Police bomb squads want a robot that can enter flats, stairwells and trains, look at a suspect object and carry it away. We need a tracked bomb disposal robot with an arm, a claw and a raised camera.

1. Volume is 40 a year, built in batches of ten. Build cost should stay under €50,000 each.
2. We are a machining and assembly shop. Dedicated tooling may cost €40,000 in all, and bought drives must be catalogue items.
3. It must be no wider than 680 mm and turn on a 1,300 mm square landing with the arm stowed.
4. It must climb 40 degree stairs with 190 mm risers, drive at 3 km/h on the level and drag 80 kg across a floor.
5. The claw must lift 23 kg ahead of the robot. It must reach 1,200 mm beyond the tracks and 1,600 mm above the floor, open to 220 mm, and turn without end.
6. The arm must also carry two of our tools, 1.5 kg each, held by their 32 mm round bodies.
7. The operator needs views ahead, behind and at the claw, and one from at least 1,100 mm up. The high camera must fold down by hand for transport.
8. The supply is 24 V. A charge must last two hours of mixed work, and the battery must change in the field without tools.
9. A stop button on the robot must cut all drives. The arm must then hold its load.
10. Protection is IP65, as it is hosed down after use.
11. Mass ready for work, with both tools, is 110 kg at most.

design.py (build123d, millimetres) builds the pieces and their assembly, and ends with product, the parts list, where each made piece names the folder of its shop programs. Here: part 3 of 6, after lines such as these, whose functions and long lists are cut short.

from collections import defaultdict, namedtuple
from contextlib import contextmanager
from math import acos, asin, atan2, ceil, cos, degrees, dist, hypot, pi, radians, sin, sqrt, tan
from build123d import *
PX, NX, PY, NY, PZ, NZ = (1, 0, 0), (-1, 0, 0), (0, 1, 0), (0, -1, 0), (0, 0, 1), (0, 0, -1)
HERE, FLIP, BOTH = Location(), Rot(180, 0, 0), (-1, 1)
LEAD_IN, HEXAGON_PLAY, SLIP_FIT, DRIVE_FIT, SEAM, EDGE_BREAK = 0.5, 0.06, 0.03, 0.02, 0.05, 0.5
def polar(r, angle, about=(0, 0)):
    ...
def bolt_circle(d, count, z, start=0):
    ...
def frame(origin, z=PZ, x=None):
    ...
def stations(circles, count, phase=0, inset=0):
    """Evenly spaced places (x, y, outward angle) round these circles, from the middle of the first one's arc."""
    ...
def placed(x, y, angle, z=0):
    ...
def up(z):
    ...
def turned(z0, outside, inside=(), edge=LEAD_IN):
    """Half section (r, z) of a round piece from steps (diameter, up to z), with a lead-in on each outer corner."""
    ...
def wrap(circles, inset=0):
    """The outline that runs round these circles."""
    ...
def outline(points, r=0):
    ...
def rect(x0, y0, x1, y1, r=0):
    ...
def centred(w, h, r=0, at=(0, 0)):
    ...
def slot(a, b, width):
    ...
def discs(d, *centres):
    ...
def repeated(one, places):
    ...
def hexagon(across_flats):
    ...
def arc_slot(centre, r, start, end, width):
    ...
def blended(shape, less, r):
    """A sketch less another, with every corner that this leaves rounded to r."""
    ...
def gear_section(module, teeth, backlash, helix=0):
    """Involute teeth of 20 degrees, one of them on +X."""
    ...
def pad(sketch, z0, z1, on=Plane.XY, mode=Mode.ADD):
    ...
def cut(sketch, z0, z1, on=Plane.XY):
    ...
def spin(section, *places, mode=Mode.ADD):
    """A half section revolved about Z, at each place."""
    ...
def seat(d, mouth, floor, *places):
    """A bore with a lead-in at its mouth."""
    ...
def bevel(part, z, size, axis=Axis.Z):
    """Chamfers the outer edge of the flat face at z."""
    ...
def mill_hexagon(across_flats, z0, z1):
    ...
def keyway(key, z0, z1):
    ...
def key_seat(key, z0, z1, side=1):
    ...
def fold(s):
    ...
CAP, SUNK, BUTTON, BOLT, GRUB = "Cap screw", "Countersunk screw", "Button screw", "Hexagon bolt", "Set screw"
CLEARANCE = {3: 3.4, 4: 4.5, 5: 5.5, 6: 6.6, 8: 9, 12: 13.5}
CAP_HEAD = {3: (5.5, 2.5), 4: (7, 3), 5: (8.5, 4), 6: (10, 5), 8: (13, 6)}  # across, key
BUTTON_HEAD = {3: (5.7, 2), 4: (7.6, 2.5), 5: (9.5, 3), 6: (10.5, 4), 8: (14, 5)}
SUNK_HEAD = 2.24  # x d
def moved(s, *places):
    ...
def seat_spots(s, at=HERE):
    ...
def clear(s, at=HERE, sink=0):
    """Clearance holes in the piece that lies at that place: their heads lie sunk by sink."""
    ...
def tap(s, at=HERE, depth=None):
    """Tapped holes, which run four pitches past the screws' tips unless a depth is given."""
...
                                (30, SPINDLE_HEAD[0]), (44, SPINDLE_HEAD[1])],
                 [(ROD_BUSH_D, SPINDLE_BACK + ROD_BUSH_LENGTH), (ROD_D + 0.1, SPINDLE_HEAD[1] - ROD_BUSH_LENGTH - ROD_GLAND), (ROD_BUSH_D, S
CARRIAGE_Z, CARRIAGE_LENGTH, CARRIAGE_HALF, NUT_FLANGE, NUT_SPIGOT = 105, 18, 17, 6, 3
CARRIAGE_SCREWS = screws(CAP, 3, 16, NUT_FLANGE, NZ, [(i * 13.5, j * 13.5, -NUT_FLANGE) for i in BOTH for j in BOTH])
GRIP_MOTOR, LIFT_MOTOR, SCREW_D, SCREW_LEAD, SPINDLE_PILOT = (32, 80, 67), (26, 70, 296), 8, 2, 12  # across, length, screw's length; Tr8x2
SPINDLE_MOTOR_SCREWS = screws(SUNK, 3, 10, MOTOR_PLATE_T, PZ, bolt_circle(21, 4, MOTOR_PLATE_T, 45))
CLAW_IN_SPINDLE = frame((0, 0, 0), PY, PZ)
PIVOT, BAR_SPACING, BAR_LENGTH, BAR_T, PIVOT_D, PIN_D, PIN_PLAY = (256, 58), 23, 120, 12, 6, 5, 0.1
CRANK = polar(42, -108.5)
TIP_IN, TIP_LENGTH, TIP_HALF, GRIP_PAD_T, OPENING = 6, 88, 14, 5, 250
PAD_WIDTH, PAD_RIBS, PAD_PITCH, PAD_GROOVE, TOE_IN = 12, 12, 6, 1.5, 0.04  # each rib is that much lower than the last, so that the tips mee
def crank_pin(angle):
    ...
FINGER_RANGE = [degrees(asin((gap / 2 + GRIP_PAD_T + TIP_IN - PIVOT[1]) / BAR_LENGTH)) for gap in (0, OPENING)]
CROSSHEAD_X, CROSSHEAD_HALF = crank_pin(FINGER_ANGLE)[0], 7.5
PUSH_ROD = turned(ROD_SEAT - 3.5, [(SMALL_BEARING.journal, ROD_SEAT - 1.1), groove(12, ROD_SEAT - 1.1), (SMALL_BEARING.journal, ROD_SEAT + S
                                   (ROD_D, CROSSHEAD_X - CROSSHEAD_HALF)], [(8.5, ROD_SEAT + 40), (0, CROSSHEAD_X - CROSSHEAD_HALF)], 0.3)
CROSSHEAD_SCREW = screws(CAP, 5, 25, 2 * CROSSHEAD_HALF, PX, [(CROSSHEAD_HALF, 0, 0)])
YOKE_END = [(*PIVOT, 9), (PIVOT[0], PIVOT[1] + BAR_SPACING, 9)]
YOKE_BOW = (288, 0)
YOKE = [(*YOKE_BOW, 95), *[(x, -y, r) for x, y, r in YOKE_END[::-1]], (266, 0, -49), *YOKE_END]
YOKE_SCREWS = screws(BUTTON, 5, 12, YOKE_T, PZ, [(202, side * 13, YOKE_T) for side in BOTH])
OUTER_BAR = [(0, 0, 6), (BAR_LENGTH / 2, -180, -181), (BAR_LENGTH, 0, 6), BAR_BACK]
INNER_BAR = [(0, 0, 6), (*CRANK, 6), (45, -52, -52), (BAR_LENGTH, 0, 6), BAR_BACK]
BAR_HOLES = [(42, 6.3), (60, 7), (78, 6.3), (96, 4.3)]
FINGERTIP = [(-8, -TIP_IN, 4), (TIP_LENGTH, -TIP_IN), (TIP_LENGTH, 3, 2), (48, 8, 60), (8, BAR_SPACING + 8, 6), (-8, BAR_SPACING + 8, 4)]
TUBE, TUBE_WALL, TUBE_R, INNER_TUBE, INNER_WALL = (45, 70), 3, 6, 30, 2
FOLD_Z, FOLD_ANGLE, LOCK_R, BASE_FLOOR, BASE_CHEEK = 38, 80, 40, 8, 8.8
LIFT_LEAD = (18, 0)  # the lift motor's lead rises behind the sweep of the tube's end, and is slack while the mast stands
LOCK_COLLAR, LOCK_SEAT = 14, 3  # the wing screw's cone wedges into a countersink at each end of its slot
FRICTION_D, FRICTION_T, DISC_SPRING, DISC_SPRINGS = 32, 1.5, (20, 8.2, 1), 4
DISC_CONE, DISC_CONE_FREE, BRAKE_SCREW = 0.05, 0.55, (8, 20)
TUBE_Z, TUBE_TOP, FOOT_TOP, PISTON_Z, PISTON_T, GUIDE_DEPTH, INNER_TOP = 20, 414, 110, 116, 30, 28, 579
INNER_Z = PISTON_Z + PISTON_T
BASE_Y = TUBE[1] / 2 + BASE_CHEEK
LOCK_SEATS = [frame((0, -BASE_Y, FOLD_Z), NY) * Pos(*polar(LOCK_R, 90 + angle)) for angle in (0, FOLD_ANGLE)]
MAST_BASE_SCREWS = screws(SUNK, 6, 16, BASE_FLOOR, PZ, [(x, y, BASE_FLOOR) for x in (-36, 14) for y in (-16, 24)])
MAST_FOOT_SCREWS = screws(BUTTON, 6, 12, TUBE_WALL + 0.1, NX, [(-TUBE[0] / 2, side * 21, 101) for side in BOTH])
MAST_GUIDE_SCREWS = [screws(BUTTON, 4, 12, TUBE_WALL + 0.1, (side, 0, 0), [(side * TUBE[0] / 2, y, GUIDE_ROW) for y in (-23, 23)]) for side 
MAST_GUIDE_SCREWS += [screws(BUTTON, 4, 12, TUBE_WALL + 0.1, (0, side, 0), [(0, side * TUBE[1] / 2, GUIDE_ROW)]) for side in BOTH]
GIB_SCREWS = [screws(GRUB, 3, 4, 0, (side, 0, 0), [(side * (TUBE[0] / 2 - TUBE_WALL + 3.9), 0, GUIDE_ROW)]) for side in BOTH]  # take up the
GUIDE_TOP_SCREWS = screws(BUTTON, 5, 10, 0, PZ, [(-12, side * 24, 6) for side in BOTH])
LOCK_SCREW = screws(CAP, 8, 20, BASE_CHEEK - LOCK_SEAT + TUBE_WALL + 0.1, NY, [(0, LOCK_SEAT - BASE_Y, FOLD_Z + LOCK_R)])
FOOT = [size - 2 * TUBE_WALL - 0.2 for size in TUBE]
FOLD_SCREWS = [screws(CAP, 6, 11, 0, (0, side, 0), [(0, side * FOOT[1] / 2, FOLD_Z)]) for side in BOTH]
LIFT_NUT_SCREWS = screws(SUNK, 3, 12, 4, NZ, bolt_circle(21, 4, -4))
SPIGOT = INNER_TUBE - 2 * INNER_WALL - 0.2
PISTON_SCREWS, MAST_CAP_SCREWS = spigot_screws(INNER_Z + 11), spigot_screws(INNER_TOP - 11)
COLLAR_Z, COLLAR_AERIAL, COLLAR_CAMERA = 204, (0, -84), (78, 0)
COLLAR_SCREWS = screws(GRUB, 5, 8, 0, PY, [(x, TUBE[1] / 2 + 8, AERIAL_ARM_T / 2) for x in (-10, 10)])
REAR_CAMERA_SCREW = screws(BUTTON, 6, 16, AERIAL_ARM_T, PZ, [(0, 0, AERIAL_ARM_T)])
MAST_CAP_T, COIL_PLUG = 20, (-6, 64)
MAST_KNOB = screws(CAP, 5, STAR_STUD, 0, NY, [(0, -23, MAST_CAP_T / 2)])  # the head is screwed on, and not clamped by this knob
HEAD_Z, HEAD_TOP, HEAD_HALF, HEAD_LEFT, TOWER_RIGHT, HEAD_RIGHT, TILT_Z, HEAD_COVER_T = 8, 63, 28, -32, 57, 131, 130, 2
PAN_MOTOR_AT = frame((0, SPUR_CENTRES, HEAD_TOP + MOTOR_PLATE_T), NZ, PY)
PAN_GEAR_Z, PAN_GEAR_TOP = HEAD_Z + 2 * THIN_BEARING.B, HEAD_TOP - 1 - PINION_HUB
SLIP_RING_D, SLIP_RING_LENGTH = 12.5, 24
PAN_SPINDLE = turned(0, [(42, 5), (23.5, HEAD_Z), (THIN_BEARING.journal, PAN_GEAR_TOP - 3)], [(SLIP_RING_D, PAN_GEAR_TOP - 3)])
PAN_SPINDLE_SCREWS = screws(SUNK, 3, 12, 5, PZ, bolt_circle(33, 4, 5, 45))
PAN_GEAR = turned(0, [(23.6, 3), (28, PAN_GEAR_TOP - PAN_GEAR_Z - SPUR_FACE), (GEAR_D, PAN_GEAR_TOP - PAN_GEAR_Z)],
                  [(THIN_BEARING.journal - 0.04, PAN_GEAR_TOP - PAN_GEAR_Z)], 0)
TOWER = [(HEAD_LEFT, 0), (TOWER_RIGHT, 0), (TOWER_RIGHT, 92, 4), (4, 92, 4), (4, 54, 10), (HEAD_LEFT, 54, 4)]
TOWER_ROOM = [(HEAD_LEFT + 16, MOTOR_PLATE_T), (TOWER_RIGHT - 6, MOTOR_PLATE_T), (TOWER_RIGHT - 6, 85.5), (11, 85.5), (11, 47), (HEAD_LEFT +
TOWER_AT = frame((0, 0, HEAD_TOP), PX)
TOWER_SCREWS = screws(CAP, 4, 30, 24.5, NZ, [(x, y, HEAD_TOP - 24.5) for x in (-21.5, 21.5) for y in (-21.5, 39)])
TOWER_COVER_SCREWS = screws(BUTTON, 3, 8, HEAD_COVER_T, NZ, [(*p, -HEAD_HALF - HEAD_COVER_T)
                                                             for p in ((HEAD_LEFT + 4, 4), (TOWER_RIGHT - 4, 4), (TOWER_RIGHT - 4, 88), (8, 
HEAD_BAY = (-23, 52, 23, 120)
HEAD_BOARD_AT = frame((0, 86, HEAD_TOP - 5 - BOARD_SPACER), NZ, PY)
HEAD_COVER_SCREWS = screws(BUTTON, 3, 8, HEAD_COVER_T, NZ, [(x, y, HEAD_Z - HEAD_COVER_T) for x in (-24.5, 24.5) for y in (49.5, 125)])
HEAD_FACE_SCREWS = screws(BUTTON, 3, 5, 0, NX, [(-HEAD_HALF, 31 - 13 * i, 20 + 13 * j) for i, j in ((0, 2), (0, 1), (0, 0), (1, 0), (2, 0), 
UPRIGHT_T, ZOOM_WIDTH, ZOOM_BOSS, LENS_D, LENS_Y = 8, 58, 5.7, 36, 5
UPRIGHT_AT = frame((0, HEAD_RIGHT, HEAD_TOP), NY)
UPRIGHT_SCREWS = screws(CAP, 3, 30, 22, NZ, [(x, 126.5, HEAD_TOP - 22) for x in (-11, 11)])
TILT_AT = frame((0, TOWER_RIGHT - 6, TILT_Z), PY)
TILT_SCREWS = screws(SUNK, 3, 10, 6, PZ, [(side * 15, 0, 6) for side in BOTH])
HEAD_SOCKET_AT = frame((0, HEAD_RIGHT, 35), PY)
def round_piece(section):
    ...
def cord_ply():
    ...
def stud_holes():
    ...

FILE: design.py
def make_flipper_plate():
    with BuildPart() as p:
        pad(wrap(FLIPPER_PLATE), -PLATE_T / 2, PLATE_T / 2)
        for side in BOTH:
            bevel(p, side * PLATE_T / 2, 1)
        cut(discs(CUP_D), -PLATE_T / 2, PLATE_T / 2)
        tap(FLIPPER_HUB_SCREWS, up(PLATE_T / 2), PLATE_T)
        tap(moved(TIP_SCREW, Pos(FLIPPER_LENGTH, 0, BELT_Y)), up(PLATE_Y + PLATE_T / 2), PLATE_T)
    return p.part


def make_flipper_hub():
    with BuildPart() as p:
        spin(FLIPPER_HUB)
        cut(centred(2 * FLIPPER_KEY.top, FLIPPER_KEY.width), -FLIPPER_HUB_LENGTH, -CUP_DEPTH)
        clear(FLIPPER_HUB_SCREWS)
    return p.part


def make_flipper_shaft():
    with BuildPart() as p:
        spin(FLIPPER_SHAFT)
        for side in BOTH:
            key_seat(FLIPPER_KEY, SHAFT_HALF - HUB_KEY_LENGTH, SHAFT_HALF + FLIPPER_KEY.width, side)
            key_seat(FLIPPER_KEY, -SHAFT_HALF - FLIPPER_KEY.width, HUB_KEY_LENGTH - SHAFT_HALF, side)
        key_seat(FLIPPER_KEY, CLUTCH_KEY_END - 2 * CLUTCH_KEY_LENGTH - 8, CLUTCH_KEY_END)
        tap(moved(END_SCREW, HERE, FLIP))
    return p.part


def make_end_washer():
    with BuildPart() as p:
        pad(discs(CUP_D - 1.5) - discs(CLEARANCE[8]), 0, END_WASHER_T)
    return p.part


# ---- worm drives

def worm_block(g):
    near, far, face, end = g.centres - g.half, g.centres + g.half, -worm_end(g) - MOTOR_PILOT, worm_end(g) + BLOCK_LIP
    (x0, y0), (x1, y1), rim = *g.holes, CLEARANCE[g.bolt[0]] / 2 + 2.4
    ear = [(x0 + rim, y0 + rim + 1, rim - 1), (x1 - rim, y1 + rim + 1, rim - 1)]
    with BuildPart() as p:
        pad(outline([(far, face), (far, end, 4), (x0 + rim, end, 3.2), *ear, *[(x, -y, r) for x, y, r in ear[::-1]], (x0 + rim, face, 3.2)]), -g.half, g.half)
        cut(rect(-far, -far, near, far), -g.half, g.half - g.ear)
        cut(discs(2 * wheel_tip_r(g) + 2) + rect(0, 1 - g.shoulder, wheel_tip_r(g) + 1.2, g.shoulder - 1, g.corner), -g.half, g.half)
        seat(g.bearing.bore, -face, -worm_end(g), worm_at(g))
        cut(discs(g.bearing.D - 6), -end, 0, Plane(worm_at(g)))
        cut(discs(g.dowel[0] + SLIP_FIT, *ear_dowels(g)), g.half - g.ear, g.half)
        clear(ear_screws(g))
        tap(moved(motor_screws(g), motor_at(g)))
    return p.part


def make_worm_block():
    return worm_block(BIG)


def make_wrist_worm_block():
    return worm_block(SMALL)


# ---- turret and shoulder

def loom_cover_outline(inset=0):
    return wrap([(0, 0, 14), (-15, -15, -6.5), (0, 8.5 - CHEEK_OUT, 8.5), (15, -15, -6.5)], inset)


def make_turret_disc():
    with BuildPart() as p:
        spin(TURRET_DISC)
        cut(arc_slot((0, 0), STOP_R, 90 - STOP_ARC, 90 + STOP_ARC, STOP_SLOT), TURRET_GAP, TURRET_TOP - 4)  # the stop pin runs in here
        cut(centred(76, 2 * CHEEK_IN, 6.5), TROUGH_Z, TURRET_TOP)
        cut(slot((0, 0), (0, 9 - SHOULDER_COVER_Z), LOOM_SLOT), LOOM_FLOOR, TURRET_TOP)  # the loom's way to the left cover
        cut(loom_cover_outline(), TROUGH_Z - LOOM_COVER_T, TURRET_TOP)
        dowel_holes([SHOULDER_AT * at for side in BOTH for at in CHEEK_DOWELS[side]], TURRET_AT)
        clear(TURRET_SHAFT_SCREWS)
        cut(discs(TURRET_DOWEL[0] - DRIVE_FIT, TURRET_DOWEL_SPOT), RING_TOP, TROUGH_Z)
        tap(RING_OUTER_SCREWS, depth=TURRET_TOP - RING_TOP)
        tap(moved(CHEEK_SCREWS[LEFT], SHOULDER_AT), TURRET_AT, TURRET_TOP)
        clear(moved(CHEEK_SCREWS[RIGHT], SHOULDER_AT), TURRET_AT, CHEEK_SINK)
    return p.part


def make_loom_cover():  # roofs the loom's way as far as the left cheek
    with BuildPart() as p:
        pad(loom_cover_outline(2 * SEAM), TROUGH_Z - LOOM_COVER_T, TURRET_TOP)
        cut(centred(2 * CHEEK_IN, 2 * CHEEK_IN), TROUGH_Z, TURRET_TOP)
    return p.part


def make_turret_shaft():
    with BuildPart() as p:
        spin(TURRET_SHAFT)
        mill_hexagon(BIG.hexagon, HEXAGON_START, HEXAGON_END)
        tap(moved(TURRET_SHAFT_SCREWS, TURRET_AT), TURRET_DRIVE_AT)
        cut(discs(TURRET_DOWEL[0] + SLIP_FIT), -TURRET_DOWEL_ROOM, TURRET_DOWEL[1], Plane(TURRET_DRIVE_AT.inverse() * TURRET_AT * TURRET_DOWEL_AT))
    return p.part


def stub_seat(at):
    cut(discs(STUB_FLANGE_D + 0.6), CHEEK_OUT - STUB_FLANGE_T, CHEEK_OUT)
    seat(STUB_PILOT, CHEEK_OUT - STUB_FLANGE_T, CHEEK_IN)
    tap(moved(STUB_SCREWS, at), depth=CHEEK_OUT - STUB_FLANGE_T - CHEEK_IN)


def trunnion_seat():
    seat(STUB_PILOT, -TRUNNION_FACE, -CHEEK_IN)
    tap(TRUNNION_SCREWS, depth=TRUNNION_FACE - CHEEK_IN)


def make_shoulder_cheek_right():
    with BuildPart() as p:
        pad(wrap(CHEEK), CHEEK_IN, CHEEK_OUT)
        bevel(p, CHEEK_OUT, 1.5)
        stub_seat(SHOULDER_STUB_AT)
        tap(CHEEK_SCREWS[RIGHT])
        tap(SHOULDER_CAP_SCREWS)
        dowel_holes(CHEEK_DOWELS[RIGHT], spare=REAMER_RUN, play=SLIP_FIT)
    return p.part


def make_shoulder_cheek_left():
    with BuildPart() as p:
        pad(wrap(CHEEK), -CHEEK_OUT, -CHEEK_IN)
        for side in BOTH:
            pad(centred(TOE_WIDTH, TOE_T, at=(side * TOE_X, CHEEK_FOOT + TOE_T / 2)), TOE_END, -CHEEK_OUT)
        cut(discs(76), -CHEEK_OUT, -TRUNNION_FACE)
        trunnion_seat()
        clear(CHEEK_SCREWS[LEFT])
        tap(SHOULDER_COVER_SCREWS)
        dowel_holes(CHEEK_DOWELS[LEFT], play=SLIP_FIT)
    return p.part


def make_shoulder_cover():
    with BuildPart() as p:
        dished_cover(p, SHOULDER_COVER, -CHEEK_OUT, -SHOULDER_COVER_Z, SHOULDER_COVER_SCREWS)
        cut(centred(2 * TOE_X + TOE_WIDTH + 1, 20, at=(0, CHEEK_FOOT)), -CHEEK_OUT, COVER_WALL - SHOULDER_COVER_Z)  # for the cheek's toes and the loom
    return p.part


def make_shoulder_cap():
    foot, top = CHEEK_FOOT + 2, CAP_TOP - CAP_PLATE_T
    with BuildPart() as p:
        pad(wrap([(0, 0, CHEEK_R - 2), (-40, foot + 5, 5), (40, foot + 5, 5)]), CHEEK_OUT, CAP_BASE)
        pad(rect(-45, foot, 45, foot + 29, 5), CAP_BASE, SHOULDER_COVER_Z + 4)
        pad(discs(CAP_D), CAP_BASE, top)
        bevel(p, top, 1)
        cut(discs(CAP_D - 2 * COVER_WALL), CHEEK_OUT, top - 5)
        cut(discs(60), CHEEK_OUT, top)
        tap(CAP_PLATE_SCREWS, depth=5)
        cut(rect(-42, foot + 3, 42, foot + 26, 7), CHEEK_OUT, SHOULDER_COVER_Z + 1)
        clear(SHOULDER_CAP_SCREWS)
    return p.part


def make_cap_plate():
    with BuildPart() as p:
        pad(discs(CAP_D - 2), CAP_TOP - CAP_PLATE_T, CAP_TOP)
        clear(CAP_PLATE_SCREWS)
    return p.part


def make_wheel_stub():
    with BuildPart() as p:
        spin(WHEEL_STUB)
        mill_hexagon(BIG.hexagon, HEXAGON_START, HEXAGON_END)
        cut(rect(*LOOM_WINDOW), -NOSE_D, NOSE_D, Plane.XZ)
        clear(STUB_SCREWS)
    return p.part


def make_trunnion():
    with BuildPart() as p:
        spin(TRUNNION)
        clear(TRUNNION_SCREWS)
    return p.part


# ---- upper arm

def upper_arm_half(side):
    floor, face, lip = side * BIG.half, side * TONGUE, side * (TONGUE - ARM_BEARING.B)
    axes = [(0, 0), (ARM_LENGTH, 0)]
    with BuildPart() as p:
        pad(wrap(UPPER_ARM), 0, face)
        bevel(p, face, 1)
        cut(blended(wrap(UPPER_ARM, ARM_WALL), [discs(12, *ARM_DOWELS, *seat_spots(ARM_SCREWS)), discs(18, tuple(GREASE_PLUG_AT.position))], COVER_FILLET), 0, floor)
        cut(outline([(150, -24), (281, -24), (322, 2), (322, 34), (150, 34)], 10), floor, face)
        pad(discs(ARM_BEARING.D + 5, *axes), floor, lip - side * 2)
        seat(ARM_BEARING.bore, face, lip, *[Pos(*a) for a in axes])
        cut(discs(ARM_BEARING.D - 7, *axes), 0, face)
        cut(discs(DOWEL[0], *ARM_DOWELS) if side == RIGHT else hole_and_slot(*ARM_DOWELS), 0, side * (DOWEL[1] / 2 + 2))
        tap(ARM_COVER_SCREWS[side], depth=TONGUE - BIG.half)
        if side == RIGHT:
            cut(discs(BIG.dowel[0] - DRIVE_FIT, *ARM_DRIVE_DOWELS), floor, face)
            tap(ARM_SCREWS)
            tap(moved(ear_screws(BIG), *ARM_DRIVE_AT), depth=TONGUE - BIG.half)
            tap(moved(SENSOR_SCREWS, *[at * sensor_at(BIG) for at in ARM_DRIVE_AT]), depth=TONGUE - BIG.half)
        else:
            clear(ARM_SCREWS, sink=5)
            cut(discs(8), -10, 1, Plane(GREASE_PLUG_AT))
    return p.part


def make_upper_arm_left():
    return upper_arm_half(LEFT)


def make_upper_arm_right():
    return upper_arm_half(RIGHT)

def make_arm_cover_right():
    fixings = moved(board_screws(JOINT_BOARD), ARM_BOARD_AT[RIGHT])
    with BuildPart() as p:
        dished_cover(p, ARM_COVER, TONGUE, ARM_COVER_Z, ARM_COVER_SCREWS[RIGHT], 2.5)
        pad(discs(7, *seat_spots(fixings)), ARM_BOARD_AT[RIGHT].position.Z, ARM_COVER_Z - COVER_WALL)
        tap(fixings)
    return p.part


def make_arm_cover_left():
    with BuildPart() as p:
        add(make_arm_cover_right())
        mirror(about=Plane.XY, mode=Mode.REPLACE)
    return p.part


# ---- forearm

def make_elbow_cheek_right():
    with BuildPart() as p:
        pad(wrap(ELBOW_CHEEK), CHEEK_IN, CHEEK_OUT)
        bevel(p, CHEEK_OUT, 1.5)
        cut(outline([(48, -39), (FOREARM_ROOT - 4, -12), (FOREARM_ROOT - 4, 59), (48, 57)], BAY_R), CHEEK_IN, CHEEK_OUT - 6)  # ends before the forearm's bay
        dowel_holes(ELBOW_DOWELS[RIGHT], play=SLIP_FIT)
        stub_seat(ELBOW_STUB_AT)
        clear(ELBOW_CHEEK_SCREWS[RIGHT], sink=6)
        tap(ELBOW_PLATE_SCREWS)
    return p.part


def make_elbow_plate():
    with BuildPart() as p:
        pad(wrap(ELBOW_COVER, 2), CHEEK_OUT, CHEEK_OUT + ELBOW_PLATE_T)
        clear(ELBOW_PLATE_SCREWS)
    return p.part


def make_elbow_cheek_left():
    with BuildPart() as p:
        pad(wrap(ELBOW_CHEEK), -TRUNNION_FACE, -CHEEK_IN)
        bevel(p, -TRUNNION_FACE, 1)
        trunnion_seat()
        cut(discs(GROMMET_D, LOOM_HOLE), -TRUNNION_FACE, -CHEEK_IN)
        clear(ELBOW_CHEEK_SCREWS[LEFT], sink=6)
        dowel_holes(ELBOW_DOWELS[LEFT], play=SLIP_FIT)
        tap(ELBOW_COVER_SCREWS, depth=TRUNNION_FACE - CHEEK_IN)
    return p.part


def make_elbow_cover():
    with BuildPart() as p:
        dished_cover(p, ELBOW_COVER, -TRUNNION_FACE, -ELBOW_COVER_Z, ELBOW_COVER_SCREWS)
    return p.part


def cheek_room():
    x, y, r = CHEEK_END
    return slot((0, y), (x, y), 2 * (r + 2 * SEAM))


def make_forearm():
    with BuildPart() as p:
        pad(outline(FOREARM), -CHEEK_IN, CASE_RIGHT)
        cut(rect(FOREARM_STEP, -50, FOREARM_END, 80), -CHEEK_IN, CASE_LEFT)
        fillet(p.edges().filter_by(Axis.Z).filter_by_position(Axis.X, FOREARM_STEP - 0.01, FOREARM_STEP + 0.01), EDGE_BREAK)
        cut(cheek_room() + rect(0, 0, CHEEK_END[0] + 12, 80), CHEEK_IN, CASE_RIGHT)
        cut(outline(FOREARM_BAY, 7.5), BAY_FLOOR, CASE_RIGHT)
        cut(blended(outline(WRIST_CASE), discs(10.5, *seat_spots(FOREARM_COVER_SCREWS), tuple(FOREARM_COVER_DOWELS[1].position)), 4.2), CASE_FLOOR, CASE_RIGHT)
        pad(discs(WRIST_BEARING.D + 5, WRIST), WRIST_BEARING_Z - SEAL_LENGTH, CASE_FLOOR + 4)
        seat(WRIST_BEARING.bore, WRIST_BEARING_Z - SEAL_LENGTH, WRIST_BEARING_Z + WRIST_BEARING.B, Pos(*WRIST))
        dowel_holes(ELBOW_DOWELS[LEFT] + ELBOW_DOWELS[RIGHT] + FOREARM_COVER_DOWELS)
        cut(discs(WRIST_BEARING.D - 4, WRIST), CASE_LEFT, WRIST_Z)
        cut(discs(SMALL.dowel[0] - DRIVE_FIT, *WRIST_DOWELS), CASE_LEFT, CASE_FLOOR)
        cut(discs(GROMMET_D, LOOM_HOLE), -CHEEK_IN, BAY_FLOOR)
        cut(discs(SOCKET_HOLE), -18, 0, Plane(SIGHT_PLUG_AT))
        for s in (*ELBOW_CHEEK_SCREWS.values(), FOREARM_COVER_SCREWS, MOUNT_POST_SCREWS, LASHING_SCREW):
            tap(s)
        for s in (moved(ear_screws(SMALL), WRIST_DRIVE_AT), moved(SENSOR_SCREWS, WRIST_DRIVE_AT * sensor_at(SMALL)),
                  moved(board_screws(JOINT_BOARD, BOARD_SPACER), WRIST_BOARD_AT), moved(CLIP_SCREW, *CLIP_AT), FOREARM_FACE_SCREWS):
            tap(s, depth=CASE_FLOOR - CASE_LEFT)
    return p.part


def make_forearm_cover():
    lip = FOREARM_RIGHT - WRIST_END_BEARING.B
    with BuildPart() as p:
        pad(outline(FOREARM) - cheek_room() - rect(0, 0, CHEEK_END[0] + 12, 80), CASE_RIGHT, FOREARM_RIGHT)
        pad(discs(WRIST_END_BEARING.D + 8, WRIST), lip - 2, CASE_RIGHT)
        seat(WRIST_END_BEARING.bore, FOREARM_RIGHT, lip, Pos(*WRIST))
        cut(discs(WRIST_END_BEARING.D - 4, WRIST) + discs(GROMMET_D, WRIST_LOOM_HOLE), lip - 2, FOREARM_RIGHT)
        clear(FOREARM_COVER_SCREWS)
        clear(MOUNT_POST_SCREWS)
        cut(hole_and_slot(*dowel_spots(FOREARM_COVER_DOWELS)[::-1]), CASE_RIGHT, FOREARM_RIGHT)  # the slot lies under the mount's post
        for s in (WRIST_CAP_SCREWS, moved(board_screws(OUTPUT_BOARD, BOARD_SPACER), TOOL_BOARD_AT)):
            tap(s, depth=FOREARM_COVER_T)
    return p.part


def make_wrist_cap():
    with BuildPart() as p:
        dished_cover(p, WRIST_CAP, FOREARM_RIGHT, WRIST_CAP_Z, WRIST_CAP_SCREWS)
    return p.part


def make_wire_clip():
    with BuildPart() as p:
        fold(CLIP)
        clear(CLIP_SCREW)
    return p.part


# ---- twin tool mount

def make_mount_post():
    with BuildPart() as p:
        pad(outline(MOUNT_POST, 4), FOREARM_RIGHT, MOUNT_Z)
        cut(rect(283, 23, 321, 61, BAY_R) + rect(342, 23, 367, 61, BAY_R), FOREARM_RIGHT, MOUNT_Z - 34)
        clear(MOUNT_POST_SCREWS, sink=MOUNT_Z)
        for s in (MOUNT_BOLT, MOUNT_SCREW, moved(TIE_POST_SCREWS, TIE_AT)):
            tap(s)
    return p.part


def make_mount_plate():
    with BuildPart() as p:
        pad(outline(MOUNT_PLATE, 8), MOUNT_Z, MOUNT_FACE)
        cut(discs(34, (468, MOUNT_MID)), MOUNT_Z, MOUNT_FACE)
        cut(discs(56, (468, MOUNT_MID)), MOUNT_Z, MOUNT_Z + 3)
        cut(discs(44, (420, MOUNT_MID)), MOUNT_FACE - 4, MOUNT_FACE)
        for s in (MOUNT_BOLT, MOUNT_SCREW, moved(SADDLE_SCREWS, *SADDLE_AT), moved(SIGHT_SCREWS, SIGHT_AT)):
            clear(s)
        tap(moved(TIE_PLATE_SCREWS, TIE_AT))
        tap(MOUNT_SPARE_SCREWS, depth=MOUNT_T)
    return p.part


def make_mount_tie():
    with BuildPart() as p:
        pad(outline([(0, 8), (40, -3), (110, -3), (110, 14), (28, 55), (0, 55)], 4), 0, TIE_T)
        cut(outline([(34, 10), (88, 10), (34, 39)], 5), 0, TIE_T)
        clear(TIE_POST_SCREWS)
        clear(TIE_PLATE_SCREWS)
    return p.part


def tool_bores():
    cut(discs(TOOL_D, *[(side * TOOL_Y, TOOL_Z) for side in BOTH]), -SADDLE_T / 2, SADDLE_T / 2)


def make_tool_saddle():
    end = GUIDE_Y + 14
    with BuildPart() as p:
        pad(outline([(-78, 0), (78, 0), (end, 24, 8), (end, TOOL_Z - 0.5, 8), (-end, TOOL_Z - 0.5, 8), (-end, 24, 8)]), -SADDLE_T / 2, SADDLE_T / 2)
        tool_bores()
        cut(discs(GUIDE_D + 0.2, *[(side * GUIDE_Y, GUIDE_Z) for side in BOTH]) + rect(-36, 9, 36, 33, 10), -SADDLE_T / 2, SADDLE_T / 2)
        tap(SADDLE_SCREWS)
        tap(CLAMP_SCREWS)
        for s in GUIDE_SCREWS:
            cut(discs(s.d), -s.length - 2, 2, Plane(s.seats[0]))
    return p.part


def make_tool_clamp():
    end = TOOL_Y + 22
    with BuildPart() as p:
        pad(outline([(-end, TOOL_Z + 0.5), (end, TOOL_Z + 0.5), (end, CLAMP_TOP, 20), (-end, CLAMP_TOP, 20)]), -SADDLE_T / 2, SADDLE_T / 2)
        tool_bores()
        clear(CLAMP_SCREWS, sink=6)
    return p.part


def make_guide_rod():
    with BuildPart() as p:
        pad(discs(GUIDE_D), -GUIDE_LENGTH, 0)
        tap(KNOB_SCREW)
    return p.part


def make_knob():
    with BuildPart() as p:
        spin(KNOB)
        cut(discs(7, *bolt_circle(28, 6, 0)), 12, KNOB_LENGTH)
        clear(KNOB_SCREW, sink=KNOB_LENGTH)
    return p.part


# ---- hand

def make_hand_housing():
    with BuildPart() as p:
        pad(outline(HAND), HAND_LEFT, HAND_RIGHT)
        bevel(p, HAND_RIGHT, 2)
        cut(outline(HAND_ROOM), HAND_LEFT, HAND_FLOOR)
        cut(discs(28), HAND_FLOOR, HAND_RIGHT)
        clear(moved(WRIST_SHAFT_SCREWS, WRIST_SHAFT_AT))
        for s in HAND_NOSE_SCREWS + ROLL_PLATE_SCREWS + GRIP_PLATE_SCREWS:
            clear(moved(s, ROLL_AT))
        tap(HAND_COVER_SCREWS)
        tap(GUARD_SCREWS, depth=HAND_RIGHT - HAND_FLOOR)
    return p.part


def make_hand_cover():
    with BuildPart() as p:
        pad(outline(HAND), HAND_FACE, HAND_LEFT)
        clear(HAND_COVER_SCREWS)
        clear(moved(CLAW_CAMERA_SCREWS, CLAW_CAMERA_AT))
        cut(discs(POST_HOLE, *[tuple(at.position) for at in HAND_POSTS]) + discs(7, CLAW_CAMERA_LEAD), HAND_FACE, HAND_LEFT)
        tap(moved(board_screws(TWIN_BOARD, BOARD_SPACER), HAND_BOARD_AT), depth=HAND_COVER_T)
    return p.part


def make_hand_guard():
    with BuildPart() as p:
        pad(wrap(GUARD), HAND_RIGHT, HAND_RIGHT + GUARD_T)
        cut(blended(outline([c[:2] for c in GUARD]), slot((86, -70), (96, -10), 6), 3), HAND_RIGHT, HAND_RIGHT + GUARD_T)
        clear(GUARD_SCREWS)
    return p.part


def make_wrist_shaft():
    with BuildPart() as p:
        spin(WRIST_SHAFT)
        mill_hexagon(SMALL.hexagon, WRIST_Z - SMALL.face / 2, WRIST_Z + SMALL.face / 2)
        tap(WRIST_SHAFT_SCREWS, depth=5)
    return p.part


def make_wrist_spacer():
    return round_piece(WRIST_SPACER)


def bulkhead(near, far=BAY_FAR - 0.3):
    return rect(near, SEAM - HAND_IN, far, HAND_IN - SEAM)


def make_hand_nose():
    with BuildPart() as p:
        pad(bulkhead(BAY_NEAR, BAY_FAR - SEAM), 0, HAND_FRONT - NOSE_BACK)
        seat(ROLL_BEARING.bore, 0, HAND_FRONT - NOSE_BACK - NOSE_LIP)
        cut(discs(ROLL_BEARING.D - 8), 0, HAND_FRONT - NOSE_BACK)
        tap(RETAINER_SCREWS)
        tap(HAND_FACE_SCREWS)
        for s in HAND_NOSE_SCREWS:
            tap(s, up(NOSE_BACK))
    return p.part


def make_bearing_retainer():
    with BuildPart() as p:
        pad(centred(48, 60, 5) - discs(36), -RETAINER_T, 0)
        clear(RETAINER_SCREWS)
    return p.part


def make_roll_spacer():
    return round_piece(ROLL_SPACER)


def make_roll_spindle():
    with BuildPart() as p:
        spin(SPINDLE)
        for side in BOTH:
            cut(centred(60, YOKE_GAP, at=(0, side * YOKE_GAP)), *SPINDLE_HEAD)
        key_seat(ROLL_KEY, ROLL_GEAR_Z + 1, NOSE_BACK - 1)
        tap(moved(YOKE_SCREWS, CLAW_IN_SPINDLE * up(YOKE_GAP / 2)), depth=YOKE_GAP)
    return p.part


def spur_teeth(teeth, z0):
    cut(discs(SPUR_MODULE * (teeth + 4)) - gear_section(SPUR_MODULE, teeth, SPUR_BACKLASH), z0, z0 + SPUR_FACE)


def make_roll_gear():
    with BuildPart() as p:
        spin(ROLL_GEAR)
        spur_teeth(GEAR_TEETH, 0)
        keyway(ROLL_KEY, 0, NOSE_BACK - ROLL_GEAR_Z)
    return p.part


def make_pinion():
    with BuildPart() as p:
        spin(PINION)
        spur_teeth(PINION_TEETH, PINION_HUB)
        keyway(SMALL.key, 0, PINION_HUB + SPUR_FACE)
        cut(discs(PINION_SCREW.d), -PINION_SCREW.length - 2, 1, Plane(PINION_SCREW.seats[0]))
    return p.part


def make_roll_motor_plate():
    with BuildPart() as p:
        pad(bulkhead(CARRIAGE_HALF + 1.5) - discs(SMALL_MOTOR_PILOT + 0.1, tuple(ROLL_MOTOR_AT.position)), 0, MOTOR_PLATE_T)
        clear(moved(SMALL_MOTOR_SCREWS, ROLL_MOTOR_AT))
        for s in ROLL_PLATE_SCREWS:
            tap(s, up(ROLL_PLATE_Z))
    return p.part


def make_grip_motor_plate():
    with BuildPart() as p:
        pad(bulkhead(BAY_NEAR, CARRIAGE_HALF) - discs(SPINDLE_PILOT + 0.1), 0, MOTOR_PLATE_T)
        clear(SPINDLE_MOTOR_SCREWS)
        for s in GRIP_PLATE_SCREWS:
            tap(s, up(GRIP_PLATE_Z))
    return p.part


def make_grip_carriage():
    with BuildPart() as p:
        pad(rect(BAY_NEAR + 0.1, -CARRIAGE_HALF, CARRIAGE_HALF, CARRIAGE_HALF, 2), 0, CARRIAGE_LENGTH)
        seat(SMALL_BEARING.bore, 0, NUT_SPIGOT + SMALL_BEARING.B)
        cut(discs(21), 0, CARRIAGE_LENGTH)
        tap(CARRIAGE_SCREWS, depth=CARRIAGE_LENGTH)
    return p.part


def make_push_rod():
    with BuildPart() as p:
        spin(PUSH_ROD)
        tap(moved(CROSSHEAD_SCREW, CLAW_IN_SPINDLE * Pos(CROSSHEAD_X, 0)))
    return p.part


# ---- claw

def make_crosshead():
    near, far, half = PIVOT[1] - hypot(*CRANK) - 0.5, crank_pin(FINGER_RANGE[0])[1] + 1, YOKE_GAP / 2 - 0.5
    with BuildPart() as p:
        pad(centred(2 * CROSSHEAD_HALF, 2 * (far + 6), 6), -half, half)
        for side in BOTH:
            cut(centred(40, BAR_T + 0.6, at=(side * 25.5, 0)), -CROSSHEAD_HALF, CROSSHEAD_HALF, Plane.YZ)
            cut(slot((0, side * near), (0, side * far), PIN_D + PIN_PLAY), -half, half)
        clear(CROSSHEAD_SCREW)
    return p.part


def make_claw_yoke():
    with BuildPart() as p:
        pad(wrap(YOKE), 0, YOKE_T)
        for start, end in ((125, 137), (145, 158), (202, 215), (223, 235)):
            cut(arc_slot(YOKE_BOW, 82, start, end, 8), 0, YOKE_T)
        cut(discs(PIVOT_D, *[(x, side * y) for x, y, _ in YOKE_END for side in BOTH]), 0, YOKE_T)
        clear(YOKE_SCREWS)
    return p.part


def finger_bar(shape):
    boss = YOKE_GAP / 2 - 0.1
    pad(wrap(shape), -BAR_T / 2, BAR_T / 2)
    pad(discs(11), -boss, boss)
    cut(discs(PIVOT_D + SLIP_FIT) + discs(PIN_D + SLIP_FIT, (BAR_LENGTH, 0)) + discs(3.5, *BAR_HOLES), -boss, boss)


def make_inner_bar():
    with BuildPart() as p:
        finger_bar(INNER_BAR)
        cut(discs(PIN_D, CRANK), -BAR_T / 2, BAR_T / 2)
    return p.part


def make_outer_bar():
    with BuildPart() as p:
        finger_bar(OUTER_BAR)
    return p.part


def make_fingertip():
    with BuildPart() as p:
        pad(outline(FINGERTIP), -TIP_HALF, TIP_HALF)
        cut(centred(18, 100), -BAR_T / 2 - 0.15, BAR_T / 2 + 0.15)
        cut(discs(PIN_D, (0, 0), (0, BAR_SPACING)), -TIP_HALF, TIP_HALF)
    return p.part


def make_grip_pad():
    rib = [(0, -PAD_GROOVE), (-0.5, 0), (-3.5, 0), (-4, -PAD_GROOVE)]
    ribs = [(TIP_LENGTH - k * PAD_PITCH + x, GRIP_PAD_T - k * TOE_IN + y) for k in range(PAD_RIBS) for x, y in rib]
    with BuildPart() as p:
        pad(outline([(ribs[-1][0], 0), (TIP_LENGTH, 0), *ribs]), 0, PAD_WIDTH)
    return p.part


# ---- mast

def make_mast_base():
    side_view = Plane.XZ
    with BuildPart() as p:
        pad(outline([(-50, 0), (26, 0), (26, FOLD_Z + LOCK_R + 12, 8), (-50, FOLD_Z + LOCK_R + 12, 48)]), -BASE_Y, BASE_Y, side_view)
        cut(rect(-60, -TUBE[1] / 2, 40, TUBE[1] / 2 + FRICTION_T), BASE_FLOOR, 100)
        cut(arc_slot((0, FOLD_Z), LOCK_R, 90, 90 + FOLD_ANGLE, 8.4) + discs(8.03, (0, FOLD_Z)), -BASE_Y, BASE_Y, side_view)
        cut(discs(DISC_SPRING[0] + 1, (0, FOLD_Z)), -BASE_Y, WASHER_T - BASE_Y, side_view)  # for the washer under the springs
        spin([(0, -LOCK_COLLAR / 2), (LOCK_COLLAR / 2, 0), (0, 0)], *LOCK_SEATS, mode=Mode.SUBTRACT)
        cut(discs(MAST_BUNG[0], LIFT_LEAD), 0, BASE_FLOOR)
        clear(MAST_BASE_SCREWS)
    return p.part

def make_mast_tube():
    with BuildPart() as p:
        pad(centred(*TUBE, TUBE_R) - centred(*[size - 2 * TUBE_WALL for size in TUBE], TUBE_R - TUBE_WALL), TUBE_Z, TUBE_TOP)
        cut(discs(8.2, (0, FOLD_Z)), -BASE_Y, BASE_Y, Plane.XZ)
        for s in (LOCK_SCREW, MAST_FOOT_SCREWS, *MAST_GUIDE_SCREWS):
            clear(s)
        for s in GIB_SCREWS:
            tap(s)
    return p.part


def make_mast_foot():
    with BuildPart() as p:
        pad(centred(*FOOT, 3.5), TUBE_Z, FOOT_TOP)
        cut(discs(LIFT_MOTOR[0] + 2), TUBE_Z, FOOT_TOP - MOTOR_PLATE_T)
        cut(discs(SPINDLE_PILOT + 0.1), TUBE_Z, FOOT_TOP)
        clear(moved(SPINDLE_MOTOR_SCREWS, up(FOOT_TOP - MOTOR_PLATE_T)))
        for s in (MAST_FOOT_SCREWS, *FOLD_SCREWS):
            tap(s)
        tap(LOCK_SCREW, depth=FOOT[1] / 2)
    return p.part


def make_mast_piston():
    with BuildPart() as p:
        pad(centred(FOOT[0] - 0.2, FOOT[1] - 0.2, 3.5), 0, PISTON_T)
        pad(centred(SPIGOT, SPIGOT, 2.5), PISTON_T, PISTON_T + 22)
        cut(discs(12.5), 0, PISTON_T + 22)
        tap(LIFT_NUT_SCREWS)
        for s in PISTON_SCREWS:
            tap(s, up(PISTON_Z), SPIGOT / 2)
    return p.part


def make_mast_guide():
    with BuildPart() as p:
        pad(centred(*FOOT, 3.5), -GUIDE_DEPTH, 0)
        pad(centred(*TUBE, TUBE_R), 0, 6)
        cut(centred(INNER_TUBE + 0.4, INNER_TUBE + 0.4, 4.2), -GUIDE_DEPTH, 6)
        for s in MAST_GUIDE_SCREWS:
            tap(s, up(TUBE_TOP))
        tap(GUIDE_TOP_SCREWS)
    return p.part


def make_inner_tube():
    with BuildPart() as p:
        pad(centred(INNER_TUBE, INNER_TUBE, 4) - centred(INNER_TUBE - 2 * INNER_WALL, INNER_TUBE - 2 * INNER_WALL, 2), INNER_Z, INNER_TOP)
        for s in PISTON_SCREWS + MAST_CAP_SCREWS:
            clear(s)
    return p.part


def make_mast_collar():
    x, y = TUBE[0] / 2 - 3, TUBE[1] / 2 - 1
    with BuildPart() as p:
        pad(wrap([(-x, y, 9), (-x, -y, 9), (*COLLAR_AERIAL, 14), (x + 35, -y - 12, -28), (*COLLAR_CAMERA, 11), (x + 24, y - 3, -15), (x, y, 9)]), 0, AERIAL_ARM_T)
        cut(centred(TUBE[0] + 0.3, TUBE[1] + 0.3, TUBE_R - 0.5, (0, 0.15)), 0, AERIAL_ARM_T)
        clear(moved(ANTENNA_SCREW, Pos(*COLLAR_AERIAL, AERIAL_ARM_T)))
        clear(moved(REAR_CAMERA_SCREW, Pos(*COLLAR_CAMERA)))
        tap(COLLAR_SCREWS, depth=COLLAR_SCREWS.length)
    return p.part


def make_mast_cap():
    with BuildPart() as p:
        pad(wrap([(0, 0, 23), (26.5, 41, -20), (*COIL_PLUG, 13), (-34, 36, -20)]), 0, MAST_CAP_T)
        pad(centred(SPIGOT, SPIGOT, 2.5), -20, 0)
        cut(slot((0, 0), COIL_PLUG, 14), 8, MAST_CAP_T)  # the slip ring's leads are potted in here
        cut(discs(SOCKET_HOLE, COIL_PLUG), 0, MAST_CAP_T)
        tap(moved(PAN_SPINDLE_SCREWS, up(MAST_CAP_T)))
        tap(MAST_CAP_SCREWS[0], up(INNER_TOP), SPIGOT)
        tap(MAST_KNOB)
    return p.part


def make_pan_spindle():
    with BuildPart() as p:
        spin(PAN_SPINDLE)
        clear(PAN_SPINDLE_SCREWS)
    return p.part


def make_pan_gear():
    with BuildPart() as p:
        spin(PAN_GEAR)
        spur_teeth(GEAR_TEETH, PAN_GEAR_TOP - PAN_GEAR_Z - SPUR_FACE)
    return p.part


def make_head_base():
    with BuildPart() as p:
        pad(rect(-HEAD_HALF, HEAD_LEFT, HEAD_HALF, HEAD_RIGHT, 2), HEAD_Z, HEAD_TOP)
        cut(wrap([(0, 0, 25), (0, SPUR_CENTRES, 17)]), PAN_GEAR_Z + 2, HEAD_TOP)
        seat(THIN_BEARING.bore, HEAD_Z, PAN_GEAR_Z)
        cut(discs(THIN_BEARING.D - 4), HEAD_Z, HEAD_TOP)
        cut(rect(*HEAD_BAY, 6.2), HEAD_Z, HEAD_TOP - 5)
        cut(discs(9), SPUR_CENTRES - HEAD_RIGHT, 0, Plane(HEAD_SOCKET_AT))
        cut(discs(SOCKET_HOLE), HEAD_BAY[3] - HEAD_RIGHT, 0, Plane(HEAD_SOCKET_AT))
        clear(TOWER_SCREWS, sink=HEAD_TOP)
        clear(UPRIGHT_SCREWS, sink=HEAD_TOP)
        tap(HEAD_COVER_SCREWS)
        tap(HEAD_FACE_SCREWS)
        tap(moved(board_screws(TWIN_BOARD, BOARD_SPACER), HEAD_BOARD_AT), depth=5)
    return p.part


def make_head_cover():
    with BuildPart() as p:
        pad(rect(-HEAD_HALF, HEAD_BAY[1] - 7, HEAD_HALF, HEAD_RIGHT, 2), HEAD_Z - HEAD_COVER_T, HEAD_Z)
        clear(HEAD_COVER_SCREWS)
    return p.part


def make_head_tower():
    with BuildPart() as p:
        pad(outline(TOWER), -HEAD_HALF, HEAD_HALF)
        bevel(p, HEAD_HALF, 1)
        cut(outline(TOWER_ROOM, 6.2), -HEAD_HALF, HEAD_HALF - 4)
        for at, d, s in ((PAN_MOTOR_AT, SMALL_MOTOR_PILOT + 0.1, SMALL_MOTOR_SCREWS), (TILT_AT, 12.6, TILT_SCREWS)):
            cut(discs(d), 0, MOTOR_PLATE_T, Plane(TOWER_AT.inverse() * at))
            clear(moved(s, at), TOWER_AT)
        cut(discs(7, (-17, 6), (17, 6)), 0, MOTOR_PLATE_T, Plane(TOWER_AT.inverse() * up(HEAD_TOP)))  # for the motors' leads
        tap(TOWER_SCREWS, TOWER_AT)
        tap(TOWER_COVER_SCREWS)
    return p.part


def make_tower_cover():
    with BuildPart() as p:
        pad(outline(TOWER, 1), -HEAD_HALF - HEAD_COVER_T, -HEAD_HALF)
        clear(TOWER_COVER_SCREWS)
    return p.part


def make_head_upright():
    with BuildPart() as p:
        pad(wrap([(-16, 0, 0), (16, 0, 0), (0, TILT_Z - HEAD_TOP, 13)]), 0, UPRIGHT_T)
        cut(discs(PIVOT_D + 0.03, (0, TILT_Z - HEAD_TOP)), 0, UPRIGHT_T)
        tap(UPRIGHT_SCREWS, UPRIGHT_AT)
    return p.part


# ================================================================ bought pieces

def make_screw(kind, d, length):
    tip = [(0, -length), (0.39 * d, -length), (d / 2, 0.11 * d - length)]
    with BuildPart() as p:
        if kind == CAP:
            (across, key), top = CAP_HEAD[d], d
            spin(tip + [(d / 2, 0), (across / 2, 0), (across / 2, 0.9 * d), (0.45 * across, d), (0, d)])
        elif kind == BUTTON:
            (across, key), top = BUTTON_HEAD[d], 0.55 * d
            spin(tip + [(d / 2, 0), (across / 2, 0), (across / 2, 0.08 * d), (0.43 * across, 0.3 * d), (0.62 * key, top), (0, top)])
        elif kind == SUNK:
            key, top = BUTTON_HEAD[d][1], 0
            spin(tip + [(d / 2, (1 - SUNK_HEAD) * d / 2), (SUNK_HEAD * d / 2, 0), (0, 0)])
        else:
            key, top = d / 2, 0
            spin(tip + [(d / 2, 0), (0, 0)])
        if kind == BOLT:
            pad(hexagon({8: 13, 12: 18}[d]), 0, {8: 5.3, 12: 7.5}[d])
        else:
            cut(hexagon(key), top - 0.45 * d, top)
    return p.part


def ring(bore, outside, height):
    with BuildPart() as p:
        pad(discs(outside) - discs(bore), 0, height)
    return p.part


def make_inner_ring(b):
    return ring(b.d, b.land, b.B)


def make_outer_ring(b):
    return ring(b.land + 0.06, b.D, b.B)


def make_double_row_inner_ring(b):  # with its two rows of balls
    return round_piece(turned(0, [(b.land, b.B / 3 - 0.03), (b.land - 2, 2 * b.B / 3 + 0.03), (b.land, b.B)], [(b.d, b.B)], 0))


def make_double_row_outer_ring(b):  # its rib stands between the rows, and takes thrust both ways
    return round_piece(turned(0, [(b.D, b.B)], [(b.land + 0.06, b.B / 3), (b.land - 1.94, 2 * b.B / 3), (b.land + 0.06, b.B)], 0))


def make_circlip(d):
    inside, t, outside = CIRCLIPS[d]
    with BuildPart() as p:
        pad(discs(outside) - discs(inside) - rect(0, -d / 12, d, d / 12), 0, t)
    return p.part


def make_key(key, length):
    with BuildPart() as p:
        pad(slot((0, key.width / 2), (0, length - key.width / 2), key.width), key.floor, key.floor + key.height, Plane.YZ)
    return p.part


def make_flipper_key():
    half = FLIPPER_KEY.width / 2
    with BuildPart() as p:
        pad(wrap([(0, half, half), (half, HUB_KEY_LENGTH, 0), (-half, HUB_KEY_LENGTH, 0)]), FLIPPER_KEY.floor, FLIPPER_KEY.floor + FLIPPER_KEY.height, Plane.YZ)
    return p.part


def make_dowel(d, length):
    return round_piece(turned(0, [(d + 0.01, length)]))  # m6


def make_shoulder_screw(d, length):  # ISO 7379
    thread, reach, head, height = SHOULDER_SCREWS[d]
    with BuildPart() as p:
        spin(turned(-reach, [(thread, 0), (d - 0.03, length), (head, length + height)], edge=0.3))
        cut(hexagon(d / 2), length + height - 2.5, length + height)
    return p.part


def make_lock_nut():
    with BuildPart() as p:
        pad(hexagon(8), 0, 4.7)
        pad(discs(7.2), 4.7, 6.2)
        cut(discs(5), 0, 6.2)
    return p.part


def make_clinch_nut():
    return round_piece(turned(-0.9, [(CLINCH_HOLE, 0), (8.7, 2)], [(5, 2)], 0))


def make_standoff():
    return ring(3, STANDOFF_D, STANDOFF_LENGTH)


def make_board_spacer():
    return ring(3.2, 6, BOARD_SPACER)


def make_lid_knob():
    with BuildPart() as p:
        spin(turned(-LID_KNOB.length, [(LID_KNOB.d, 0), (27, 2), (25, 7)]))
        cut((discs(19) - discs(16)) & rect(-10, -10, 0, 10), 3, 7)  # its ring lies folded, under the stowed arm
    return p.part


def make_bung(hole, oversize, cable, length):
    return round_piece(turned(0, [(hole + oversize, length)], [(cable, length)]))


def make_turret_bung():
    with BuildPart() as p:
        add(make_bung(*TURRET_BUNG))
        cut(centred(LOOM_WIDTH, FLAT_LOOM + 0.1, 1.4), 0, TURRET_BUNG[3])
    return p.part


def make_bush(shaft, outside, length):
    return round_piece(turned(0, [(outside + 0.06, length)], [(shaft + 0.08, length)], 0.3))


def make_lip_seal(shaft, outside):
    return round_piece(turned(0, [(outside + 0.2, SEAL_LENGTH)], [(shaft + 2, SEAL_LENGTH - 1.2), (shaft - 0.6, SEAL_LENGTH)], 0.3))


def make_washer(d):
    return ring(*WASHERS[d], WASHER_T)


def make_shim_ring():
    return ring(ARM_BEARING.d + 0.1, STUB_PILOT, SHIM_T)


def make_friction_washer():
    return ring(DISC_SPRING[1], FRICTION_D, FRICTION_T)


def make_disc_spring():
    outside, bore, t = DISC_SPRING
    return round_piece([(bore / 2, DISC_CONE), (outside / 2, 0), (outside / 2, t), (bore / 2, t + DISC_CONE)])


def make_thrust_washer():
    return ring(FLIPPER_SHAFT_D + 0.4, 42, THRUST_WASHER_T)


def make_o_ring(bore, cord):
    with BuildPart() as p:
        Torus((bore + cord) / 2, cord / 2)
    return p.part


def make_grommet():
    return round_piece(turned(-FOREARM_COVER_T, [(GROMMET_D + 0.4, 0), (GROMMET_D + 2.5, 1.5)], [(9, 1.5)]))


def make_tow_eye():  # DIN 580
    with BuildPart() as p:
        spin(turned(-13, [(8, 0), (20, 5)]))
        with Locations(frame((0, 0, 18), PY)):
            Torus(14, 3.9)
    return p.part


def make_grease_plug():
    with BuildPart() as p:
        spin(turned(-8, [(8, 0), (24, 5)], edge=1))
        cut(hexagon(5), 2, 5)
    return p.part


def make_wing_screw():
    with BuildPart() as p:
        spin(turned(-LOCK_SCREW.length, [(8, 1)]))
        spin([(0, 0), (4, 0), (8, 4), (8, 7), (6, 15), (0, 15)])
        pad(wrap([(-5, 9, 3), (5, 9, 3), (17, 21, 7), (0, 25, -9), (-17, 21, 7)]), -2, 2, Plane.YZ)
    return p.part


def make_star_knob():
    with BuildPart() as p:
        spin(turned(-STAR_STUD, [(5, 0), (10, 6), (21, 15)]))
        cut(discs(6, *bolt_circle(23, 6, 0)), 6, 15)
    return p.part


def make_track_cord():  # pierced for the studs together with the rubber
    with BuildPart() as p:
        add(cord_ply())
        stud_holes()
    return p.part


def make_worm(g):
    """The thread's gap is a tooth of the wheel, which swings on by one pitch for each turn."""
    pitch_r, end, neck = wheel_pitch_r(g), worm_end(g), g.bearing.d + 4
    flank = [(pitch_r + rise, (pi * pitch_r / g.teeth + WORM_BACKLASH) / 2 - rise * tan(radians(20))) for rise in (-1.15 * g.module, 1.25 * g.module)]
    tooth = outline([(-r, y) for r, y in flank] + [(-r, -y) for r, y in flank[::-1]])
    with BuildPart() as p:
        spin(turned(-end, [(g.bearing.journal, -g.shoulder), (neck, -g.thread), (g.bearing.D - 0.4, g.thread), (neck, g.shoulder), (g.bearing.journal, end)],
                    [(0, end - 1.8 * g.shaft), (g.shaft, end)]))
        Torus(g.centres, pitch_r - g.module, mode=Mode.SUBTRACT)
        for start in range(-810, 810, 180):
            loft([Rot(0, 0, 180 + turn) * (Plane.XZ * placed(g.centres, 0, -turn / g.teeth) * tooth) for turn in range(start, start + 181, 30)], mode=Mode.SUBTRACT)
        keyway(g.key, end - 1.7 * g.shaft, end)
    return p.part


def make_worm_wheel(g):
    twist = degrees(g.face / 2 * tan(radians(g.helix)) / wheel_pitch_r(g))
    teeth = gear_section(g.module, g.teeth, WORM_BACKLASH, g.helix)
    with BuildPart() as p:
        loft([placed(0, 0, side * twist, side * g.face / 2) * teeth for side in BOTH], ruled=True, clean=False)
        extrude(hexagon(g.hexagon), g.face, both=True, clean=False, mode=Mode.SUBTRACT)
        if g.recess:
            extrude(up(-g.face / 2) * discs(LOOM_ROOM), g.recess, clean=False, mode=Mode.SUBTRACT)
    return p.part


def make_chain():
    with BuildPart() as p:
        pad(discs(ROLLER_D - 0.2, *stations(CHAIN_PATH, CHAIN_LINKS)), -2.86, 2.86)
        for side in BOTH:
            pad(wrap(CHAIN_PATH, -CHAIN_PLATE) - wrap(CHAIN_PATH, CHAIN_PLATE), side * 2.86, side * 5.4)
    return p.part


def make_flipper_belt():
    phase = (NOTCH_ANGLE + FLIPPER_RISE) / -360 * PULLEY_TEETH[0]
    with BuildPart() as p:
        pad(wrap(BELT_PATH, -BELT_BACK) - wrap(BELT_PATH, BELT_LAND), -BELT_WIDTH / 2, BELT_WIDTH / 2)
        pad(repeated(discs(BELT_TOOTH_D, (-BELT_TOOTH_IN, 0)), [placed(*s) for s in stations(BELT_PATH, BELT_TEETH, phase)]), -BELT_WIDTH / 2, BELT_WIDTH / 2)
    return p.part


def keyed_shaft(section, key, z0, z1):
    with BuildPart() as p:
        spin(section)
        add(up(z0) * make_key(key, z1 - z0))
    return p.part


def make_track_motor():
    with BuildPart() as p:  # brake and encoder, motor, planetary head, pilot
        spin(turned(-TRACK_MOTOR_LENGTH, [(70, -180), (80, -55), (TRACK_MOTOR_D, 0), (TRACK_MOTOR_PILOT - 0.04, 6)], [(0, -30), (TRACK_MOTOR_SHAFT + 0.06, 6)], 1))
        tap(TRACK_MOTOR_SCREWS)
    return p.part


def make_track_motor_shaft():
    end = CHAIN_Y - INNER_Y + SPROCKET_HUB
    steps = [(TRACK_MOTOR_SHAFT, 6.2), (22, end - 2 * SPROCKET_HUB), (TRACK_MOTOR_SHAFT, end), groove(TRACK_MOTOR_SHAFT, end), (TRACK_MOTOR_SHAFT, end + 3)]
    return keyed_shaft(turned(-29.8, steps), SPROCKET_KEY, end - 15, end - 1)


def make_gearmotor(g):
    with BuildPart() as p:  # pilot, planetary head, motor, brake and encoder, then the flange
        spin(turned(-MOTOR_PILOT, [(g.bearing.D - 0.04, 0), (g.motor_d, 0.36 * g.motor_length),
                                   (g.motor_d - 1, 0.84 * g.motor_length), (g.motor_d, g.motor_length + MOTOR_FLANGE)],
                    [(g.bearing.D - 7, 0), (g.shaft + 0.06, 20), (0, g.motor_length + MOTOR_FLANGE)]))
        pad(centred(2 * g.half - 0.4, 2 * g.half - 0.4, 2) - discs(g.shaft + 0.06), 0, MOTOR_FLANGE)
        clear(motor_screws(g))
    return p.part


def make_gearmotor_shaft(g):
    return keyed_shaft(turned(-MOTOR_PILOT - 1.7 * g.shaft, [(g.shaft - 0.02, 19.8)]), g.key, -MOTOR_PILOT - 1.6 * g.shaft, -MOTOR_PILOT)


def make_sensor_ring(g):
    return ring(g.hexagon * 1.5, 2 * wheel_tip_r(g) - 7, g.half - g.face / 2 - SENSOR_HEIGHT - SENSOR_GAP)


def make_flipper_code_ring():
    with BuildPart() as p:
        spin(turned(0, [(CODE_HUB_D, BIG.face / 2), (2 * wheel_tip_r(BIG) - 7, BIG.half - SENSOR_HEIGHT - SENSOR_GAP)],
                    [(FLIPPER_SHAFT_D + SLIP_FIT, BIG.half - SENSOR_HEIGHT - SENSOR_GAP)]))
        cut(discs(CODE_HUB_SCREW.d), -CODE_HUB_SCREW.length - 1, 2, Plane(CODE_HUB_SCREW.seats[0]))
    return p.part


def make_angle_sensor():
    with BuildPart() as p:
        pad(rect(-8, -12, 7, 12, 2), -SENSOR_HEIGHT, 0)
        clear(SENSOR_SCREWS)
    return p.part


def make_slip_clutch():
    with BuildPart() as p:
        spin(turned(CLUTCH_END, [(64, -34), (CLUTCH_D, -HEXAGON_END - 1), (42, HEXAGON_START), (36.5, HEXAGON_END), groove(30, HEXAGON_END), (30, HEXAGON_END + 4)],
                    [(FLIPPER_SHAFT_D + 0.03, HEXAGON_END + 4)]))
        mill_hexagon(BIG.hexagon, HEXAGON_START, HEXAGON_END)
        cut(rect(0, -FLIPPER_KEY.width / 2, FLIPPER_KEY.top, FLIPPER_KEY.width / 2), CLUTCH_END, -20, Plane(CLUTCH_KEY_AT))
        cut(discs(CLUTCH_SCREW.d), -CLUTCH_SCREW.length, 2, Plane(CLUTCH_SCREW.seats[0]))
    return p.part


def make_turret_ring_inner():
    with BuildPart() as p:
        pad(discs(RING_SPLIT) - discs(RING_BORE), RING_Z, RING_TOP)
        tap(RING_INNER_SCREWS, depth=RING_T)
    return p.part


def make_turret_ring_outer():
    with BuildPart() as p:
        pad(discs(RING_D) - discs(RING_SPLIT + 0.06), RING_Z, RING_TOP)
        clear(RING_OUTER_SCREWS, sink=6)
    return p.part


def face_motor(d, length, pilot, shaft, fixings):
    with BuildPart() as p:
        spin(turned(-length, [(d - 1, -0.45 * length), (d, 0), (pilot, 2)], [(0, -12), (shaft + 0.06, 2)]))
        tap(fixings)
    return p.part


def make_small_motor(length):
    return face_motor(SMALL_MOTOR_D, length, SMALL_MOTOR_PILOT, SMALL.shaft, SMALL_MOTOR_SCREWS)


def make_small_motor_shaft():
    return keyed_shaft(turned(-11.8, [(SMALL.shaft - 0.02, PINION_Z + 16)]), SMALL.key, PINION_Z + 1, PINION_Z + 15)


def make_spindle_motor(size):
    return face_motor(size[0], size[1], SPINDLE_PILOT, SCREW_D, SPINDLE_MOTOR_SCREWS)


def make_lead_screw(size):
    return round_piece(turned(-11.8, [(SCREW_D, size[2])]))


def make_grip_nut():
    with BuildPart() as p:
        pad(centred(2 * CARRIAGE_HALF, 2 * CARRIAGE_HALF, 3) - discs(12), -NUT_FLANGE, 0)
        spin(turned(-18, [(16, -1), (SMALL_BEARING.D - 0.1, NUT_SPIGOT)], [(SCREW_D + 0.06, NUT_SPIGOT)]))
        cut(discs(22), -2, NUT_SPIGOT)
        clear(CARRIAGE_SCREWS)
    return p.part


def make_lift_nut():
    with BuildPart() as p:
        spin(turned(-4, [(30, 0), (12.3, 14)], [(SCREW_D + 0.06, 14)]))
        clear(LIFT_NUT_SCREWS)
    return p.part


def make_tilt_servo():
    with BuildPart() as p:
        pad(centred(40, 24, 3), -20, 0)
        pad(discs(12.5), 0, 6)
        cut(discs(8.06), -12, 6)
        tap(TILT_SCREWS)
    return p.part


def tilt_shaft_section():
    return discs(8) - rect(3, -4, 5, 4)


def make_tilt_servo_shaft():
    with BuildPart() as p:
        pad(discs(8), -11.8, 8)
        pad(tilt_shaft_section(), 8, 18)
    return p.part


def make_slip_ring():
    return round_piece(turned(0, [(SLIP_RING_D - 0.1, SLIP_RING_LENGTH - 3), (6, SLIP_RING_LENGTH)]))


def make_zoom_camera():
    front = Plane(frame((-56, 0, 0), NX, NY))
    with BuildPart() as p:
        pad(centred(ZOOM_WIDTH, 62, 10), -110, -6, front)
        pad(discs(LENS_D + 11, (-LENS_Y, 0)), -6, 0, front)
        cut(discs(LENS_D, (-LENS_Y, 0)), -4, 0, front)
        pad(discs(3.8, *[polar(LENS_D / 2 + 2.8, angle, (-LENS_Y, 0)) for angle in (0, 90, 180, 270)]), 0, 1, front)  # the bezel's screws
        cut(discs(6, *[(23.5, y) for y in range(-18, 19, 9)]), -7.5, -6, front)  # lamps
        pad(discs(20), -ZOOM_WIDTH / 2 - ZOOM_BOSS, 0, Plane.XZ)
        cut(discs(PIVOT_D), -ZOOM_WIDTH / 2 - ZOOM_BOSS, 1.8 - ZOOM_WIDTH / 2, Plane.XZ)
        cut(discs(5), -ZOOM_WIDTH / 2, 14 - ZOOM_WIDTH / 2, Plane.XZ)
        cut(tilt_shaft_section(), ZOOM_WIDTH / 2 - 11, ZOOM_WIDTH / 2, Plane.XZ)
    return p.part
